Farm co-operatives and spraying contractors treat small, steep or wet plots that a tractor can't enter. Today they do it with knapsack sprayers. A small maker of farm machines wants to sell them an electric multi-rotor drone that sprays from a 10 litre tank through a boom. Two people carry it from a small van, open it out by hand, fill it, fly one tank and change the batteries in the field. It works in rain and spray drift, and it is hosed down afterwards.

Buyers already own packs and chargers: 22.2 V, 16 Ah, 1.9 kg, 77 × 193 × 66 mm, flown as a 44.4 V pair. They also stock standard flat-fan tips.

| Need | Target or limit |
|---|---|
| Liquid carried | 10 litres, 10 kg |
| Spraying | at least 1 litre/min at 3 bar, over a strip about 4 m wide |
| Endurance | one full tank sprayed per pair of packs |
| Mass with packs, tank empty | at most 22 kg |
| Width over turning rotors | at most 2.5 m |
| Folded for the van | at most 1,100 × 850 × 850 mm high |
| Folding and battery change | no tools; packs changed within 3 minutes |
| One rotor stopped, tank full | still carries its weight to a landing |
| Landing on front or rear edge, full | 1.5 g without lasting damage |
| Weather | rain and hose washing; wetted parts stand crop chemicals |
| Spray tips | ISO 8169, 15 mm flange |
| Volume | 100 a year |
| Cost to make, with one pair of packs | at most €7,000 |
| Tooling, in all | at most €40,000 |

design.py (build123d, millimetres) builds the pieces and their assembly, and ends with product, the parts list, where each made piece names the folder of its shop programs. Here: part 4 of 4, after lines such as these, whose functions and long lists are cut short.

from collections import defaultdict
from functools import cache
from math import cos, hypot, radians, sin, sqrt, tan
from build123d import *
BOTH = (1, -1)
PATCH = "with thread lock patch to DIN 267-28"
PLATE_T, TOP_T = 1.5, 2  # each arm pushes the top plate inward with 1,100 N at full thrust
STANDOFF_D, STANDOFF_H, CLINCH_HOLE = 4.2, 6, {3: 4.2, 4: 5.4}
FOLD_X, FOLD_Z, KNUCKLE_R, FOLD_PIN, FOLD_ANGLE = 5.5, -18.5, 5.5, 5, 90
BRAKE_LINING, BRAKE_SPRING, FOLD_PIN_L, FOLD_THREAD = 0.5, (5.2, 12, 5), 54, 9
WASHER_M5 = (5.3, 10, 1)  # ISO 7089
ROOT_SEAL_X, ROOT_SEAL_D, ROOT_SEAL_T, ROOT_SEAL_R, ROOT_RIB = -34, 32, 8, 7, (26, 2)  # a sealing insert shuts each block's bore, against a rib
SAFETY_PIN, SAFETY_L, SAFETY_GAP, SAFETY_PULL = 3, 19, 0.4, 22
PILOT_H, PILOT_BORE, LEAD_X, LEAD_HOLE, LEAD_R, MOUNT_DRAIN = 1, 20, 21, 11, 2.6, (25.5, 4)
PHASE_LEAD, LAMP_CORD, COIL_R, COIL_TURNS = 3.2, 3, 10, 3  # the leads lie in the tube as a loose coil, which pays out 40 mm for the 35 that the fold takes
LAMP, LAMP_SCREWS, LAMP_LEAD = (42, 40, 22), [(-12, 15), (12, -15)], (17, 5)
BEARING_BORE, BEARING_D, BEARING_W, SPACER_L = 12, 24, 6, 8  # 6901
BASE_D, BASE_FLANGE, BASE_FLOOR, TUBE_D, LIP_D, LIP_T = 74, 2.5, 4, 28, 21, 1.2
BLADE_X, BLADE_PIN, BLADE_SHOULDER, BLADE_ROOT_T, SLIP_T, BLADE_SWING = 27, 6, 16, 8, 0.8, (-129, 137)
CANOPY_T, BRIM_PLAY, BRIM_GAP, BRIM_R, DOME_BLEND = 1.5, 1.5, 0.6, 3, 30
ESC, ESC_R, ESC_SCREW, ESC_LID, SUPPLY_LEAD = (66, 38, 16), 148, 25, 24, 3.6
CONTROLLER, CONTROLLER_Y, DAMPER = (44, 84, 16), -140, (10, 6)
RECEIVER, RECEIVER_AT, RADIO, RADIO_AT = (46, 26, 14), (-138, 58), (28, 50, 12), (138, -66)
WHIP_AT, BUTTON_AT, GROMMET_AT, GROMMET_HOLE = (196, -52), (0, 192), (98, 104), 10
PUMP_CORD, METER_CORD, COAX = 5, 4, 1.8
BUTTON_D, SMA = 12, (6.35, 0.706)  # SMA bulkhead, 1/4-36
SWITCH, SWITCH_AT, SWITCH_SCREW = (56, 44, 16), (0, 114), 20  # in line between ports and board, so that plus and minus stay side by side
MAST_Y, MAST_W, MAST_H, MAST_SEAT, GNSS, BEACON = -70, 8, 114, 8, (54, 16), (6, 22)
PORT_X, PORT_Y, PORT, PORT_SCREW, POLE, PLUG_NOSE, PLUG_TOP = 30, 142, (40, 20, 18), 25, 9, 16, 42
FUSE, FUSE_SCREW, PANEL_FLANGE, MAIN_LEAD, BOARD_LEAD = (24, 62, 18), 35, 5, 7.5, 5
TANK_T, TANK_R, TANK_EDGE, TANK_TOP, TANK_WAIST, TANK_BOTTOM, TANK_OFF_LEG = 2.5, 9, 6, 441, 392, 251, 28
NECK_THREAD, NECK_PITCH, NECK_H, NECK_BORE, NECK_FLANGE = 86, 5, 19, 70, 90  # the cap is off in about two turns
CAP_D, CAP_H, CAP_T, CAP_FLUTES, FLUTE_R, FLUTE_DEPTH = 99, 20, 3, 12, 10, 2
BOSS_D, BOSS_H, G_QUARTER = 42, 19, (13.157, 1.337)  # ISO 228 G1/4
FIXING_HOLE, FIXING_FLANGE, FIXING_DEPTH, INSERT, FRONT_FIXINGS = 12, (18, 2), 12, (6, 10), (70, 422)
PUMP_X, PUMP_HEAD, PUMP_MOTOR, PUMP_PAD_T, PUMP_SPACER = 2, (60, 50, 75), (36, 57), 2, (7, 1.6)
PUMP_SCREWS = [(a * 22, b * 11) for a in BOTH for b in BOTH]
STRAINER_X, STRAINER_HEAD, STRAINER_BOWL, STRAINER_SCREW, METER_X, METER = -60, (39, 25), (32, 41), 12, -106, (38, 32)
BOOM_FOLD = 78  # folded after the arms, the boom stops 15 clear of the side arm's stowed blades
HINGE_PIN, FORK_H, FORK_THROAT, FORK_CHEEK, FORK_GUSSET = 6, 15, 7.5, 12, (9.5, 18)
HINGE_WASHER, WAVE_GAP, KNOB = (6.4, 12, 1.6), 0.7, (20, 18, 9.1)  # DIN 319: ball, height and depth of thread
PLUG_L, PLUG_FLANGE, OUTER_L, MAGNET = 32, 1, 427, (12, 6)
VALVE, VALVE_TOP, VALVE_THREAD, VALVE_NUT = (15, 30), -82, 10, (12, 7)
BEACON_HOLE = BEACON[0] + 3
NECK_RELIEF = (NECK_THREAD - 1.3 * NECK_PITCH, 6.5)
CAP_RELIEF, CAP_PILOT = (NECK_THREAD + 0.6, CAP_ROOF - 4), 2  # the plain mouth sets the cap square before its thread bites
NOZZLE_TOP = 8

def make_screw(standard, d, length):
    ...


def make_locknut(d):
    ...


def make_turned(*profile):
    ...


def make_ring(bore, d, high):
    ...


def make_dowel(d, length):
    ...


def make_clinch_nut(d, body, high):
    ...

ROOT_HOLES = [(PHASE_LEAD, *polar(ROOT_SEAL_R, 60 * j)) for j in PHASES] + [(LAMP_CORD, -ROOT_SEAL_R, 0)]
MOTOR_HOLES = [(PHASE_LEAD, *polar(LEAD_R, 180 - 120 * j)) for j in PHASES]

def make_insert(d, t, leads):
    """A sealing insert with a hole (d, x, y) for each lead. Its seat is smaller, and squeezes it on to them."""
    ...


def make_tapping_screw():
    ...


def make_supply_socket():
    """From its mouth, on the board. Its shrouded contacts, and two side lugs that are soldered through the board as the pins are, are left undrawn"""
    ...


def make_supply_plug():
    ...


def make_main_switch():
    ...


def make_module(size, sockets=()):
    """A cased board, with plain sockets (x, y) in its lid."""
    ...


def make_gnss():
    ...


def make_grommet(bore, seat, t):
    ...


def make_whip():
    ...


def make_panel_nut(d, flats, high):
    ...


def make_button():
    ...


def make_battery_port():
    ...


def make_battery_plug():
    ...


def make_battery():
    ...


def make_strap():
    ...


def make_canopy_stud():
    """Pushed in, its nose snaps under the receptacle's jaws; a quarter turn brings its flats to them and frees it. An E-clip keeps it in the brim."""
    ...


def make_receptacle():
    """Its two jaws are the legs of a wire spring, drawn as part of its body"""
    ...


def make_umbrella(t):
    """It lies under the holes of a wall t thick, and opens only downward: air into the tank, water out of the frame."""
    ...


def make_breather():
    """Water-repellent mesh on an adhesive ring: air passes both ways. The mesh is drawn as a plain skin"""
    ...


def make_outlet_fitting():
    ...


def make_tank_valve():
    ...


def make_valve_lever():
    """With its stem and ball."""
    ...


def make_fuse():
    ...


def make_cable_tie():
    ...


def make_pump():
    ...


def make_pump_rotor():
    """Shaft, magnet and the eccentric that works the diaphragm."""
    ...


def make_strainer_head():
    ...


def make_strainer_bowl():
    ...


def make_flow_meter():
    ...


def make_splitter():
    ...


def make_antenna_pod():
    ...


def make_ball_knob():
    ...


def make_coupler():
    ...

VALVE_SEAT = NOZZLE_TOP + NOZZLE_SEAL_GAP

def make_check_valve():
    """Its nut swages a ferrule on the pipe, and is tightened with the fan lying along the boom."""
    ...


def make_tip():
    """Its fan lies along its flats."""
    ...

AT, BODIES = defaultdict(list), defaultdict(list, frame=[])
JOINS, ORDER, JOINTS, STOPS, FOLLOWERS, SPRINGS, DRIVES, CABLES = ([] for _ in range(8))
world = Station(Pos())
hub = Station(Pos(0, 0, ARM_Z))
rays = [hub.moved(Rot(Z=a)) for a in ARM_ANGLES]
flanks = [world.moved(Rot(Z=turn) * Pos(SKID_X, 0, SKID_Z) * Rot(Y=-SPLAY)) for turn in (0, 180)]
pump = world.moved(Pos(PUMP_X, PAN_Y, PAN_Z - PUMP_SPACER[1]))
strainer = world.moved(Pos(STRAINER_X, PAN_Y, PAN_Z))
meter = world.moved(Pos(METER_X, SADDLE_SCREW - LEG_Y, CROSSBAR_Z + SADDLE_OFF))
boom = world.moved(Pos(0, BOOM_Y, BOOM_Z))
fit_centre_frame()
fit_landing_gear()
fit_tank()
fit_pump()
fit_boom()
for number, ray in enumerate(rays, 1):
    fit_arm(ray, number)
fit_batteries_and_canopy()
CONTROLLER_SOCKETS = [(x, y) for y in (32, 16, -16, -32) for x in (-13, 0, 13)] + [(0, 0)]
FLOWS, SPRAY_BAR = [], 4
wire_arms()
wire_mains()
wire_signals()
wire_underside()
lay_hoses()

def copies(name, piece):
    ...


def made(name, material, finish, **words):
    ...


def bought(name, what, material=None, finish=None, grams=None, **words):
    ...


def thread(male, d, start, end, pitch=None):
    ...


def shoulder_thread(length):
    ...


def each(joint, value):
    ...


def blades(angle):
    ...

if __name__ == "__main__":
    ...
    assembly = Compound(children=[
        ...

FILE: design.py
        *copies("Supply socket", make_supply_socket()),  # Supply socket
        *copies("Supply plug", make_supply_plug()),  # Supply plug
        *copies("Main switch", make_main_switch()),  # Main switch
        *copies("Flight controller", make_module(CONTROLLER, CONTROLLER_SOCKETS)),  # Flight controller
        *copies("Damper", make_ring(3, *DAMPER)),  # Damper
        *copies("Receiver", make_module(RECEIVER, [(0, -6), (0, 6)])),  # Receiver
        *copies("Telemetry radio", make_module(RADIO, [(0, -18)])),  # Telemetry radio
        *copies("Telemetry antenna", make_whip()),  # Telemetry antenna
        *copies("Antenna nut", make_panel_nut(SMA[0], 8, 3)),  # Antenna nut
        *copies("Arming button", make_button()),  # Arming button
        *copies("Button nut", make_panel_nut(BUTTON_D, 14, 3)),  # Button nut
        *copies("Satellite receiver", make_gnss()),  # Satellite receiver
        *copies("Pump grommet", make_grommet(PUMP_CORD, GROMMET_HOLE, PLATE_T)),  # Pump grommet
        *copies("Meter grommet", make_grommet(METER_CORD, GROMMET_HOLE, PLATE_T)),  # Meter grommet
        *copies("Antenna grommet", make_grommet(COAX, GROMMET_HOLE, PLATE_T)),  # Antenna grommet
        *copies("Drain valve", make_umbrella(PLATE_T)),  # Drain valve
        *copies("Breather vent", make_breather()),  # Breather vent
        *copies("Root seal", make_insert(ROOT_SEAL_D, ROOT_SEAL_T, ROOT_HOLES[:-1])),  # Root seal
        *copies("Lamp root seal", make_insert(ROOT_SEAL_D, ROOT_SEAL_T, ROOT_HOLES)),  # Lamp root seal
        *copies("Lead bush", make_insert(LEAD_HOLE + 1, 2 * BASE_FLOOR, MOTOR_HOLES)),  # Lead bush
        *copies("Lamp bush", make_insert(LAMP_LEAD[1] + 0.4, 4, [(LAMP_CORD, 0, 0)])),  # Lamp bush
        *copies("Beacon grommet", make_grommet(BEACON[0], BEACON_HOLE, CANOPY_T)),  # Beacon grommet
        *copies("Battery port", make_battery_port()),  # Battery port
        *copies("Main fuse", make_fuse()),  # Main fuse
        *copies("Cable tie", make_cable_tie()),  # Cable tie
        *copies("Boom magnet", make_turned((0, 0), (MAGNET[0], 0), MAGNET, (0, MAGNET[1]))),  # Boom magnet
        *copies("Pump spacer", make_ring(4.3, *PUMP_SPACER)),  # Pump spacer
        *copies("Battery plug", make_battery_plug()),  # Battery plug
        *copies("Battery", make_battery()),  # Battery
        *copies("Battery strap", make_strap()),  # Battery strap
        *copies("Canopy stud", make_canopy_stud()),  # Canopy stud
        *copies("Stud receptacle", make_receptacle()),  # Stud receptacle
        *copies("Threaded insert", make_turned((5, 0), (INSERT[0], 0), (INSERT[0], -INSERT[1]), (5, -INSERT[1]))),  # Threaded insert
        *copies("Tank vent", make_umbrella(CAP_T)),  # Tank vent
        *copies("Outlet fitting", make_outlet_fitting()),  # Outlet fitting
        *copies("Tank valve", make_tank_valve()),  # Tank valve
        *copies("Valve lever", make_valve_lever()),  # Valve lever
        *copies("Pump", make_pump()),  # Pump
        *copies("Pump rotor", make_pump_rotor()),  # Pump rotor
        *copies("Strainer head", make_strainer_head()),  # Strainer head
        *copies("Strainer bowl", make_strainer_bowl()),  # Strainer bowl
        *copies("Flow meter", make_flow_meter()),  # Flow meter
        *copies("Hose splitter", make_splitter()),  # Hose splitter
        *copies("Antenna pod", make_antenna_pod()),  # Antenna pod
        *copies("Ball knob", make_ball_knob()),  # Ball knob
        *copies("Hose coupler", make_coupler()),  # Hose coupler
        *copies("Check valve", make_check_valve()),  # Check valve
        *copies("Nozzle tip", make_tip()),  # Nozzle tip
        *copies("Button screw M3x6", make_screw("ISO7380", 3, 6)),  # Button screw M3x6
        *copies("Button screw M3x8", make_screw("ISO7380", 3, 8)),  # Button screw M3x8
        *copies("Button screw M3x10", make_screw("ISO7380", 3, 10)),  # Button screw M3x10
        *copies("Button screw M3x12", make_screw("ISO7380", 3, 12)),  # Button screw M3x12
        *copies("Button screw M3x35", make_screw("ISO7380", 3, 35)),  # Button screw M3x35
        *copies("Button screw M4x8", make_screw("ISO7380", 4, 8)),  # Button screw M4x8
        *copies("Button screw M4x12", make_screw("ISO7380", 4, 12)),  # Button screw M4x12
        *copies("Button screw M4x16", make_screw("ISO7380", 4, 16)),  # Button screw M4x16
        *copies("Button screw M4x30", make_screw("ISO7380", 4, 30)),  # Button screw M4x30
        *copies("Button screw M5x12", make_screw("ISO7380", 5, 12)),  # Button screw M5x12
        *copies("Button screw M5x50", make_screw("ISO7380", 5, 50)),  # Button screw M5x50
        *copies("Cap screw M3x12", make_screw("ISO4762", 3, 12)),  # Cap screw M3x12
        *copies("Cap screw M3x16", make_screw("ISO4762", 3, 16)),  # Cap screw M3x16
        *copies("Cap screw M3x20", make_screw("ISO4762", 3, 20)),  # Cap screw M3x20
        *copies("Cap screw M3x45", make_screw("ISO4762", 3, 45)),  # Cap screw M3x45
        *copies("Cap screw M4x10", make_screw("ISO4762", 4, 10)),  # Cap screw M4x10
        *copies("Cap screw M4x16", make_screw("ISO4762", 4, 16)),  # Cap screw M4x16
        *copies("Cap screw M4x20", make_screw("ISO4762", 4, 20)),  # Cap screw M4x20
        *copies("Tapping screw", make_tapping_screw()),  # Tapping screw
        *copies("Locknut M3", make_locknut(3)),  # Locknut M3
        *copies("Locknut M4", make_locknut(4)),  # Locknut M4
        *copies("Locknut M5", make_locknut(5)),  # Locknut M5
        *copies("Dowel 3x16", make_dowel(3, 16)),  # Dowel 3x16
        *copies("Dowel 4x22", make_dowel(4, 22)),  # Dowel 4x22
        *copies("Dowel 4x36", make_dowel(4, 36)),  # Dowel 4x36
        *copies("Standoff", make_ring(3, STANDOFF_D, STANDOFF_H)),  # Standoff
        *copies("Clinch nut M3", make_clinch_nut(3, 6.3, 1.5)),  # Clinch nut M3
        *copies("Clinch nut M4", make_clinch_nut(4, 7.9, 2)),  # Clinch nut M4
        *copies("Bearing outer ring", make_ring(16.4, BEARING_D, BEARING_W)),  # Bearing outer ring
        *copies("Bearing inner ring", make_ring(BEARING_BORE, 15.8, BEARING_W)),  # Bearing inner ring
        *copies("Washer M5", make_ring(*WASHER_M5)),  # Washer M5
        *copies("Friction washer", make_ring(*HINGE_WASHER)),  # Friction washer
        *copies("Wave washer", make_ring(*HINGE_WASHER[:2], 0.5)),  # Wave washer
    ])

    product = {
        "name": "Six-rotor crop sprayer",
        "yearly": 100,
        "pieces": {
            **made("Bottom plate", "aluminium 6061-T6", "black anodised"),
            **made("Top plate", "aluminium 6061-T6", "black anodised"),
            **made("Truss wall", "aluminium 6061-T6", "aluminium"),
            **made("Root block", "aluminium 6061-T6", "aluminium"),
            **made("Fold bumper", "rubber EPDM", "black rubber"),
            **made("Arm socket", "aluminium 6061-T6", "aluminium"),
            **made("Latch link", "stainless steel 304", "stainless steel"),
            **made("Latch lever", "aluminium 7075-T6", "red anodised"),
            **made("Latch plunger", "stainless steel 303", "stainless steel"),
            **made("Fold pin", "stainless steel 303", "stainless steel", threads=[thread(True, FOLD_PIN, (0, 0, FOLD_PIN_L), (0, 0, FOLD_PIN_L - FOLD_THREAD))]),
            **made("Arm tube", "aluminium 6061-T6", "black anodised"),
            **made("Motor mount", "aluminium 6061-T6", "aluminium"),
            **made("End cap", "aluminium 6061-T6", "aluminium"),
            **made("Motor base", "aluminium 6061-T6", "black anodised"),
            **made("Motor bell", "aluminium 6061-T6", "black anodised"),
            **made("Motor shaft", "stainless steel 303", "stainless steel"),
            **made("Bearing spacer", "aluminium 6061-T6", "aluminium"),
            **made("Shaft spacer", "aluminium 6061-T6", "aluminium"),
            **made("Shaft keeper", "stainless steel 304", "stainless steel"),
            **made("Propeller hub", "aluminium 6061-T6", "black anodised"),
            **made("Hub plate", "aluminium 6061-T6", "black anodised"),
            **made("Blade CCW", "PA6-GF30", "#8c8a88 plastic"),
            **made("Blade CW", "PA6-GF30", "#8c8a88 plastic"),
            **made("Canopy", "ASA", "white plastic"),
            **made("Canopy gasket", "foam", "black foam"),
            **made("Battery tray", "aluminium 5052-H32", "aluminium"),
            **made("Battery pad", "foam", "black foam"),
            **made("End pad", "foam", "black foam"),
            **made("Divider", "PA12", "black plastic"),
            **made("Side pad", "foam", "black foam"),
            **made("Mast", "aluminium 6061-T6", "black anodised"),
            **made("Power board", "FR4", "green"),
            **made("Pillar", "aluminium 6061-T6", "aluminium"),
            **made("Leg bracket", "aluminium 6061-T6", "aluminium"),
            **made("Leg", "aluminium 6061-T6", "black anodised"),
            **made("Foot stub", "aluminium 6061-T6", "aluminium"),
            **made("Skid", "aluminium 6061-T6", "aluminium"),
            **made("Skid cap", "aluminium 6061-T6", "aluminium"),
            **made("Tank", "HDPE", "#eceef0 plastic"),
            **made("Filler neck", "HDPE", "#eceef0 plastic", threads=[thread(True, NECK_THREAD, (0, 0, NECK_H), (0, 0, NECK_RELIEF[1]), NECK_PITCH)]),
            **made("Filler cap", "acetal (POM)", "black plastic", threads=[thread(False, NECK_THREAD, (0, 0, CAP_PILOT), (0, 0, CAP_RELIEF[1]), NECK_PITCH)]),
            **made("Cap seal", "foam", "white foam"),
            **made("Outlet boss", "HDPE", "#eceef0 plastic"),
            **made("Tank boss", "HDPE", "#eceef0 plastic"),
            **made("Tank rail", "aluminium 5052-H32", "aluminium"),
            **made("Tank ring", "aluminium 6061-T6", "aluminium"),
            **made("Tank collar", "PA12", "black plastic"),
            **made("Crossbar", "aluminium 6061-T6", "black anodised"),
            **made("Tee clamp", "PA12", "black plastic"),
            **made("Saddle", "PA12", "black plastic"),
            **made("Pump tray", "aluminium 5052-H32", "white paint"),
            **made("Pump pad", "rubber EPDM", "black rubber"),
            **made("Boom clamp right", "PA12", "black plastic"),
            **made("Boom clamp left", "PA12", "black plastic"),
            **made("Centre boom", "aluminium 6061-T6", "black anodised"),
            **made("Outer boom", "aluminium 6061-T6", "black anodised"),
            **made("Boom plug", "aluminium 6061-T6", "black anodised"),
            **made("Hinge leaf", "aluminium 6061-T6", "aluminium"),
            **made("Hinge fork", "aluminium 6061-T6", "aluminium"),
            **made("Antenna stalk", "aluminium 6061-T6", "black anodised"),
            **made("Hose clip", "PA12", "black plastic"),
            **made("Nozzle holder right", "PA12", "black plastic"),
            **made("Nozzle holder left", "PA12", "black plastic"),
            **made("Drop pipe", "stainless steel 304", "black paint"),
            **made("Nozzle body", "brass C360", "brass", threads=[thread(True, VALVE_THREAD, (0, 0, NOZZLE_TOP), (0, 0, 2), 1)]),
            **made("Nozzle seal", "rubber FKM", "black rubber"),
            **made("Nozzle cap", "PA12", "black plastic"),
            **bought("Fold bush", "flanged fibre-filled polymer plain bearing 5 x 6 x 8, 80 MPa", "PA6-GF30", "dark grey plastic", 0.2),
            **bought("Brake washer", "fibre-filled polymer thrust washer 5 x 10 x 0.5, 80 MPa", "PA6-GF30", "dark grey plastic", 0.1),
            **bought("Brake spring", "eight disc springs 12 x 5.2 x 0.6 to DIN 2093, stainless, in two opposed packs of four", "stainless spring steel 301", "stainless steel", 3.5),
            **bought("Latch spring", "ten disc springs DIN 2093 A10, stainless, in series", "stainless spring steel 301", "stainless steel", 2.2),
            **bought("E-clip", "DIN6799 4", finish="stainless steel"),
            **bought("Safety pin", "ball detent pin 3 x 19 with pull ring, stainless", "stainless steel 304", "stainless steel", 1.6),
            **bought("Shoulder screw", "shoulder screw ISO 7379 6 x 16, M5, stainless", "stainless steel 304", "stainless steel", 7.4, threads=shoulder_thread(BLADE_SHOULDER)),
            **bought("Hinge pin", "shoulder screw ISO 7379 6 x 30, M5, stainless", "stainless steel 304", "stainless steel", 10.5, threads=shoulder_thread(2 * FORK_H)),
            **bought("Blade washer", "PTFE washer 6 x 18 x 0.8", "PTFE", "white plastic", 0.4),
            **bought("Blade bush", "plain bronze bush 6 x 10 x 8", "phosphor bronze", "bronze", 3.5),
            **bought("Stator", "frameless outrunner motor 84 x 14, 36 slots, 42 magnets, 130 rpm/V, 48 V 2000 W", "copper", "copper", 220),
            **bought("Magnet ring", "frameless outrunner motor 84 x 14, 36 slots, 42 magnets, 130 rpm/V, 48 V 2000 W", "steel", "steel", 69),
            **bought("Preload spring", "bearing preload wave spring for a 24 bore, 2.8 free, 65 N at 1.6, stainless", "stainless spring steel 301", "stainless steel", 0.4),
            **bought("Navigation lamp", "LED navigation lamp 48 V 1 W, IP67", "aluminium", "aluminium", 25),
            **bought("Speed controller", "potted brushless speed controller 12S 50 V 60 A", "aluminium", "black anodised", 65, threads=[thread(False, 3, (k * ESC_SCREW, 0, 0), (k * ESC_SCREW, 0, 6)) for k in BOTH]),
            **bought("Motor plug", "keyed plug MR60, three poles, 60 A", "PA6", "yellow plastic", 4),
            **bought("Supply socket", "keyed board socket XT90PW-M, two poles, 45 A lasting", "PA6", "yellow plastic", 9),
            **bought("Supply plug", "keyed plug XT90-F, two poles, 45 A lasting", "PA6", "yellow plastic", 7),
            **bought("Main switch", "solid-state battery switch 60 V 250 A, 5 W lost in hover, both poles led through, with soft start, current output, button and trip inputs", "aluminium", "black anodised", 85,
                     threads=[thread(False, 3, (k * SWITCH_SCREW, 0, 0), (k * SWITCH_SCREW, 0, 6)) for k in BOTH]),
            **bought("Flight controller", "flight controller 5 V 3 W with inertial unit and barometer", "ABS", "dark grey plastic", 45),
            **bought("Damper", "self-adhesive gel damper 10 x 6", "silicone", "blue rubber", 0.5),
            **bought("Receiver", "2.4 GHz diversity control receiver 5 V 0.5 W", "ABS", "black plastic", 15),
            **bought("Telemetry radio", "920 MHz telemetry radio 5 V 1 W", "ABS", "black plastic", 20),
            **bought("Telemetry antenna", "stub antenna on an SMA bulkhead", "ABS", "black plastic", 8, threads=[thread(True, SMA[0], (0, 0, 10), (0, 0, 0), SMA[1])]),
            **bought("Antenna nut", "SMA bulkhead nut 1/4-36", "brass", "brass", 0.6, threads=[thread(False, SMA[0], (0, 0, 0), (0, 0, 3), SMA[1])]),
            **bought("Arming button", "sealed latching push button M12, 60 V 1 A", "PA6", "red plastic", 6, threads=[thread(True, BUTTON_D, (0, 0, 12), (0, 0, 0), 0.75)]),
            **bought("Button nut", "panel nut M12x0.75", "brass", "nickel", 1.5, threads=[thread(False, BUTTON_D, (0, 0, 0), (0, 0, 3), 0.75)]),
            **bought("Satellite receiver", "GNSS receiver with compass and status lamp 5 V 0.5 W", "ABS", "#38303c plastic", 35),
            **bought("Pump grommet", "IP67 sealing grommet for a 10 hole and a 5 cable", "rubber EPDM", "black rubber", 0.8),
            **bought("Meter grommet", "IP67 sealing grommet for a 10 hole and a 4 cable", "rubber EPDM", "black rubber", 0.8),
            **bought("Antenna grommet", "IP67 sealing grommet for a 10 hole and a 1.8 cable", "rubber EPDM", "black rubber", 0.8),
            **bought("Drain valve", "umbrella drain valve 12 mm, without preload", "silicone", "black rubber", 0.2),
            **bought("Breather vent", "self-adhesive breather vent 18 x 10, water- and oil-repellent polyester mesh, 65 Pa s/m, IP64", "PET", "black plastic", 0.1),
            **bought("Root seal", "three-hole cable sealing insert 32 x 8, 40 Shore A", "rubber EPDM", "black rubber", 6.9),
            **bought("Lamp root seal", "four-hole cable sealing insert 32 x 8, 40 Shore A", "rubber EPDM", "black rubber", 6.8),
            **bought("Lead bush", "three-hole cable sealing insert 12 x 8", "silicone", "black rubber", 0.7),
            **bought("Lamp bush", "silicone cable bush for a 5 hole and a 3 cable", "silicone", "black rubber", 0.1),
            **bought("Beacon grommet", "silicone grommet 6 x 9", "silicone", "white rubber", 0.5),
            **bought("Battery port", "panel socket, two 8 mm poles, 250 A", "PA6", "yellow plastic", 32,
                     threads=[thread(False, 3, (k * PORT_SCREW, 0, 0), (k * PORT_SCREW, 0, -PANEL_FLANGE)) for k in BOTH]),
            **bought("Main fuse", "slow-blow fuse 58 V 250 A in a panel holder with lid", "PA6", "black plastic", 50,
                     threads=[thread(False, 3, (0, k * FUSE_SCREW, 0), (0, k * FUSE_SCREW, -PANEL_FLANGE)) for k in BOTH]),
            **bought("Cable tie", "push-mount cable tie for a 4 mm hole", "PA6", "black plastic", 0.4),
            **bought("Boom magnet", "neodymium disc magnet 12 x 6 N45, epoxy-coated", "steel", "black paint", 5),
            **bought("Pump spacer", "spacer ring 4.3 x 7 x 1.6", "stainless steel 304", "stainless steel", 0.3),
            **bought("Battery plug", "plug, two 8 mm poles, 250 A", "PA6", "yellow plastic", 30),
            **bought("Battery", "lithium-polymer battery 6S 22.2 V 16 Ah 15C with protection and thermistor", "PVC", "dark grey plastic", 1900),
            **bought("Battery strap", "hook-and-loop strap 20 x 550", "fabric", "black fabric", 10, flexible=True),
            **bought("Canopy stud", "quarter-turn stud 5 mm, push to lock, knurled and slotted head, stainless", "stainless steel 304", "stainless steel", 3.3),
            **bought("Stud receptacle", "knurled press-in spring receptacle for a 5 mm quarter-turn stud, stainless", "stainless spring steel 301", "stainless steel", 1.3),
            **bought("Threaded insert", "INSERT M5x10"),
            **bought("Tank vent", "umbrella vent valve 12 mm", "rubber FKM", "black rubber", 0.2),
            **bought("Outlet fitting", "push-in fitting G1/4 x 8 with its O-ring", "brass", "brass", 22, threads=[thread(True, G_QUARTER[0], (0, 0, 10), (0, 0, 0), G_QUARTER[1])]),
            **bought("Tank valve", "ball valve, 8 mm push-in to 8 mm stem, FKM seals", "PP", "black plastic", 8),
            **bought("Valve lever", "ball valve, 8 mm push-in to 8 mm stem, FKM seals", "PP", "black plastic", 3),
            **bought("Pump", "diaphragm pump with DC motor 48 V 40 W, 3.5 L/min, 4 bar bypass, FKM seals", "PA6-GF30", "black plastic", 300, threads=[thread(False, 4, (x, y, 0), (x, y, -8)) for x, y in PUMP_SCREWS]),
            **bought("Pump rotor", "diaphragm pump with DC motor 48 V 40 W, 3.5 L/min, 4 bar bypass, FKM seals", "steel", "steel", 70),
            **bought("Strainer head", "in-line strainer, 80 mesh, 8 mm push-in", "PP", "black plastic", 25, threads=[thread(False, 4, (k * STRAINER_SCREW, 0, 0), (k * STRAINER_SCREW, 0, -7)) for k in BOTH]),
            **bought("Strainer bowl", "in-line strainer, 80 mesh, 8 mm push-in", "PA6", "clear", 15),
            **bought("Flow meter", "turbine flow meter 5 V 0.1 W, 0.3 to 6 L/min, 8 mm push-in", "acetal (POM)", "black plastic", 40, threads=[thread(False, 4, (0, 0, 0), (0, 0, 8))]),
            **bought("Hose splitter", "push-in Y piece with stem, 8 mm", "acetal (POM)", "black plastic", 9),
            **bought("Antenna pod", "2.4 GHz antenna pod with coaxial lead", "ABS", "black plastic", 5),
            **bought("Ball knob", "ball knob DIN 319 20 x M5", "aluminium", "aluminium", 10.5, threads=[thread(False, 5, (0, 0, 0), (0, 0, -KNOB[2]))]),
            **bought("Hose coupler", "push-in reducing coupler 8 to 6 mm", "acetal (POM)", "grey plastic", 4),
            **bought("Check valve", "anti-drip check valve 0.7 bar, 6 mm compression fitting with steel ferrule to M10x1", "PA6-GF30", "black plastic", 9,
                     threads=[thread(False, VALVE_THREAD, (0, 0, -VALVE[1]), (0, 0, VALVE_SEAT - VALVE[1]), 1)]),
            **bought("Nozzle tip", "flat-fan spray tip 110-015, ISO 8169, 0.59 L/min at 3 bar", "acetal (POM)", "black plastic", 1),
            **bought("Button screw M3x6", f"ISO7380 M3x6 {PATCH}", finish="stainless steel"),
            **bought("Button screw M3x8", f"ISO7380 M3x8 {PATCH}", finish="blackened steel"),
            **bought("Button screw M3x10", f"ISO7380 M3x10 {PATCH}", finish="blackened steel"),
            **bought("Button screw M3x12", f"ISO7380 M3x12 {PATCH}", finish="stainless steel"),
            **bought("Button screw M3x35", "ISO7380 M3x35", finish="stainless steel"),
            **bought("Button screw M4x8", f"ISO7380 M4x8 {PATCH}", finish="stainless steel"),
            **bought("Button screw M4x12", f"ISO7380 M4x12 {PATCH}", finish="stainless steel"),
            **bought("Button screw M4x16", f"ISO7380 M4x16 {PATCH}", finish="stainless steel"),
            **bought("Button screw M4x30", "ISO7380 M4x30", finish="stainless steel"),
            **bought("Button screw M5x12", f"ISO7380 M5x12 {PATCH}", finish="stainless steel"),
            **bought("Button screw M5x50", f"ISO7380 M5x50 {PATCH}", finish="stainless steel"),
            **bought("Cap screw M3x12", f"ISO4762 M3x12 {PATCH}", finish="stainless steel"),
            **bought("Cap screw M3x16", "ISO4762 M3x16", finish="stainless steel"),
            **bought("Cap screw M3x20", "ISO4762 M3x20", finish="stainless steel"),
            **bought("Cap screw M3x45", "ISO4762 M3x45", finish="stainless steel"),
            **bought("Cap screw M4x10", f"ISO4762 M4x10 {PATCH}", finish="stainless steel"),
            **bought("Cap screw M4x16", f"ISO4762 M4x16 {PATCH}", finish="stainless steel"),
            **bought("Cap screw M4x20", "ISO4762 M4x20", finish="stainless steel"),
            **bought("Tapping screw", "TAPPING 2.9x9.5", finish="stainless steel"),
            **bought("Locknut M3", "ISO10511 M3", finish="stainless steel"),
            **bought("Locknut M4", "ISO10511 M4", finish="stainless steel"),
            **bought("Locknut M5", "ISO7040 M5", finish="stainless steel"),
            **bought("Dowel 3x16", "ISO2338 3x16", finish="stainless steel"),
            **bought("Dowel 4x22", "ISO2338 4x22", finish="stainless steel"),
            **bought("Dowel 4x36", "ISO2338 4x36", finish="stainless steel"),
            **bought("Standoff", "STANDOFF M3x6"),
            **bought("Clinch nut M3", "CLINCH M3"),
            **bought("Clinch nut M4", "CLINCH M4"),
            **bought("Bearing outer ring", "BEARING 6901"),
            **bought("Bearing inner ring", "BEARING 6901"),
            **bought("Washer M5", "ISO7089 M5", finish="stainless steel"),
            **bought("Friction washer", "NYLON M6"),
            **bought("Wave washer", "DIN137 M6", finish="stainless steel"),
        },
        "bodies": BODIES,
        "joins": JOINS,
        "joints": JOINTS,
        "stops": STOPS,
        "followers": FOLLOWERS,
        "springs": SPRINGS,
        "drives": DRIVES,
        "tools": [{"on": "Tank-1", "at": [0, 0, TANK_WAIST], "payload_kg": 10}],
        "balances": True,
        "cables": CABLES,
        "order": ORDER,

        "show": [
            {"move": {**each("safety pin", SAFETY_PULL), **each("latch lever", 90), **blades(85)}, "seconds": 0.5},
            {"move": each("latch link", 60), "seconds": 0.3},
            {"move": each("fold", FOLD_ANGLE), "seconds": 0.7},
            {"move": {"boom right": BOOM_FOLD, "boom left": BOOM_FOLD}, "seconds": 0.5},
            {"move": {"boom right": 0, "boom left": 0}, "seconds": 0.5},
            {"move": each("fold", 0), "seconds": 0.7},
            {"move": {**each("latch link", 0), **blades(0)}, "seconds": 0.5},
            {"move": {**each("latch lever", 0), **each("safety pin", 0)}, "seconds": 0.3},
            {"move": {**each("rotor", 2160), "pump": 1800}, "seconds": 3, "steady": True},
        ],
        "carries": [{"on": ["Tank-1"], "newtons": 100}],
        "spec": {
            "grams": 16200,
            "size": [None, None, 758],
            "volts": 44.4,
            "loads": [{"on": "Motor mount-1", "newtons": 91, "way": [0, 0, 1]}, {"in": "Tank-1", "bar": 0.05}, {"in": "Filler cap-1", "bar": 0.05}, {"in": "Drop pipe-1", "bar": SPRAY_BAR}],
            "flows": FLOWS,
        },
    }
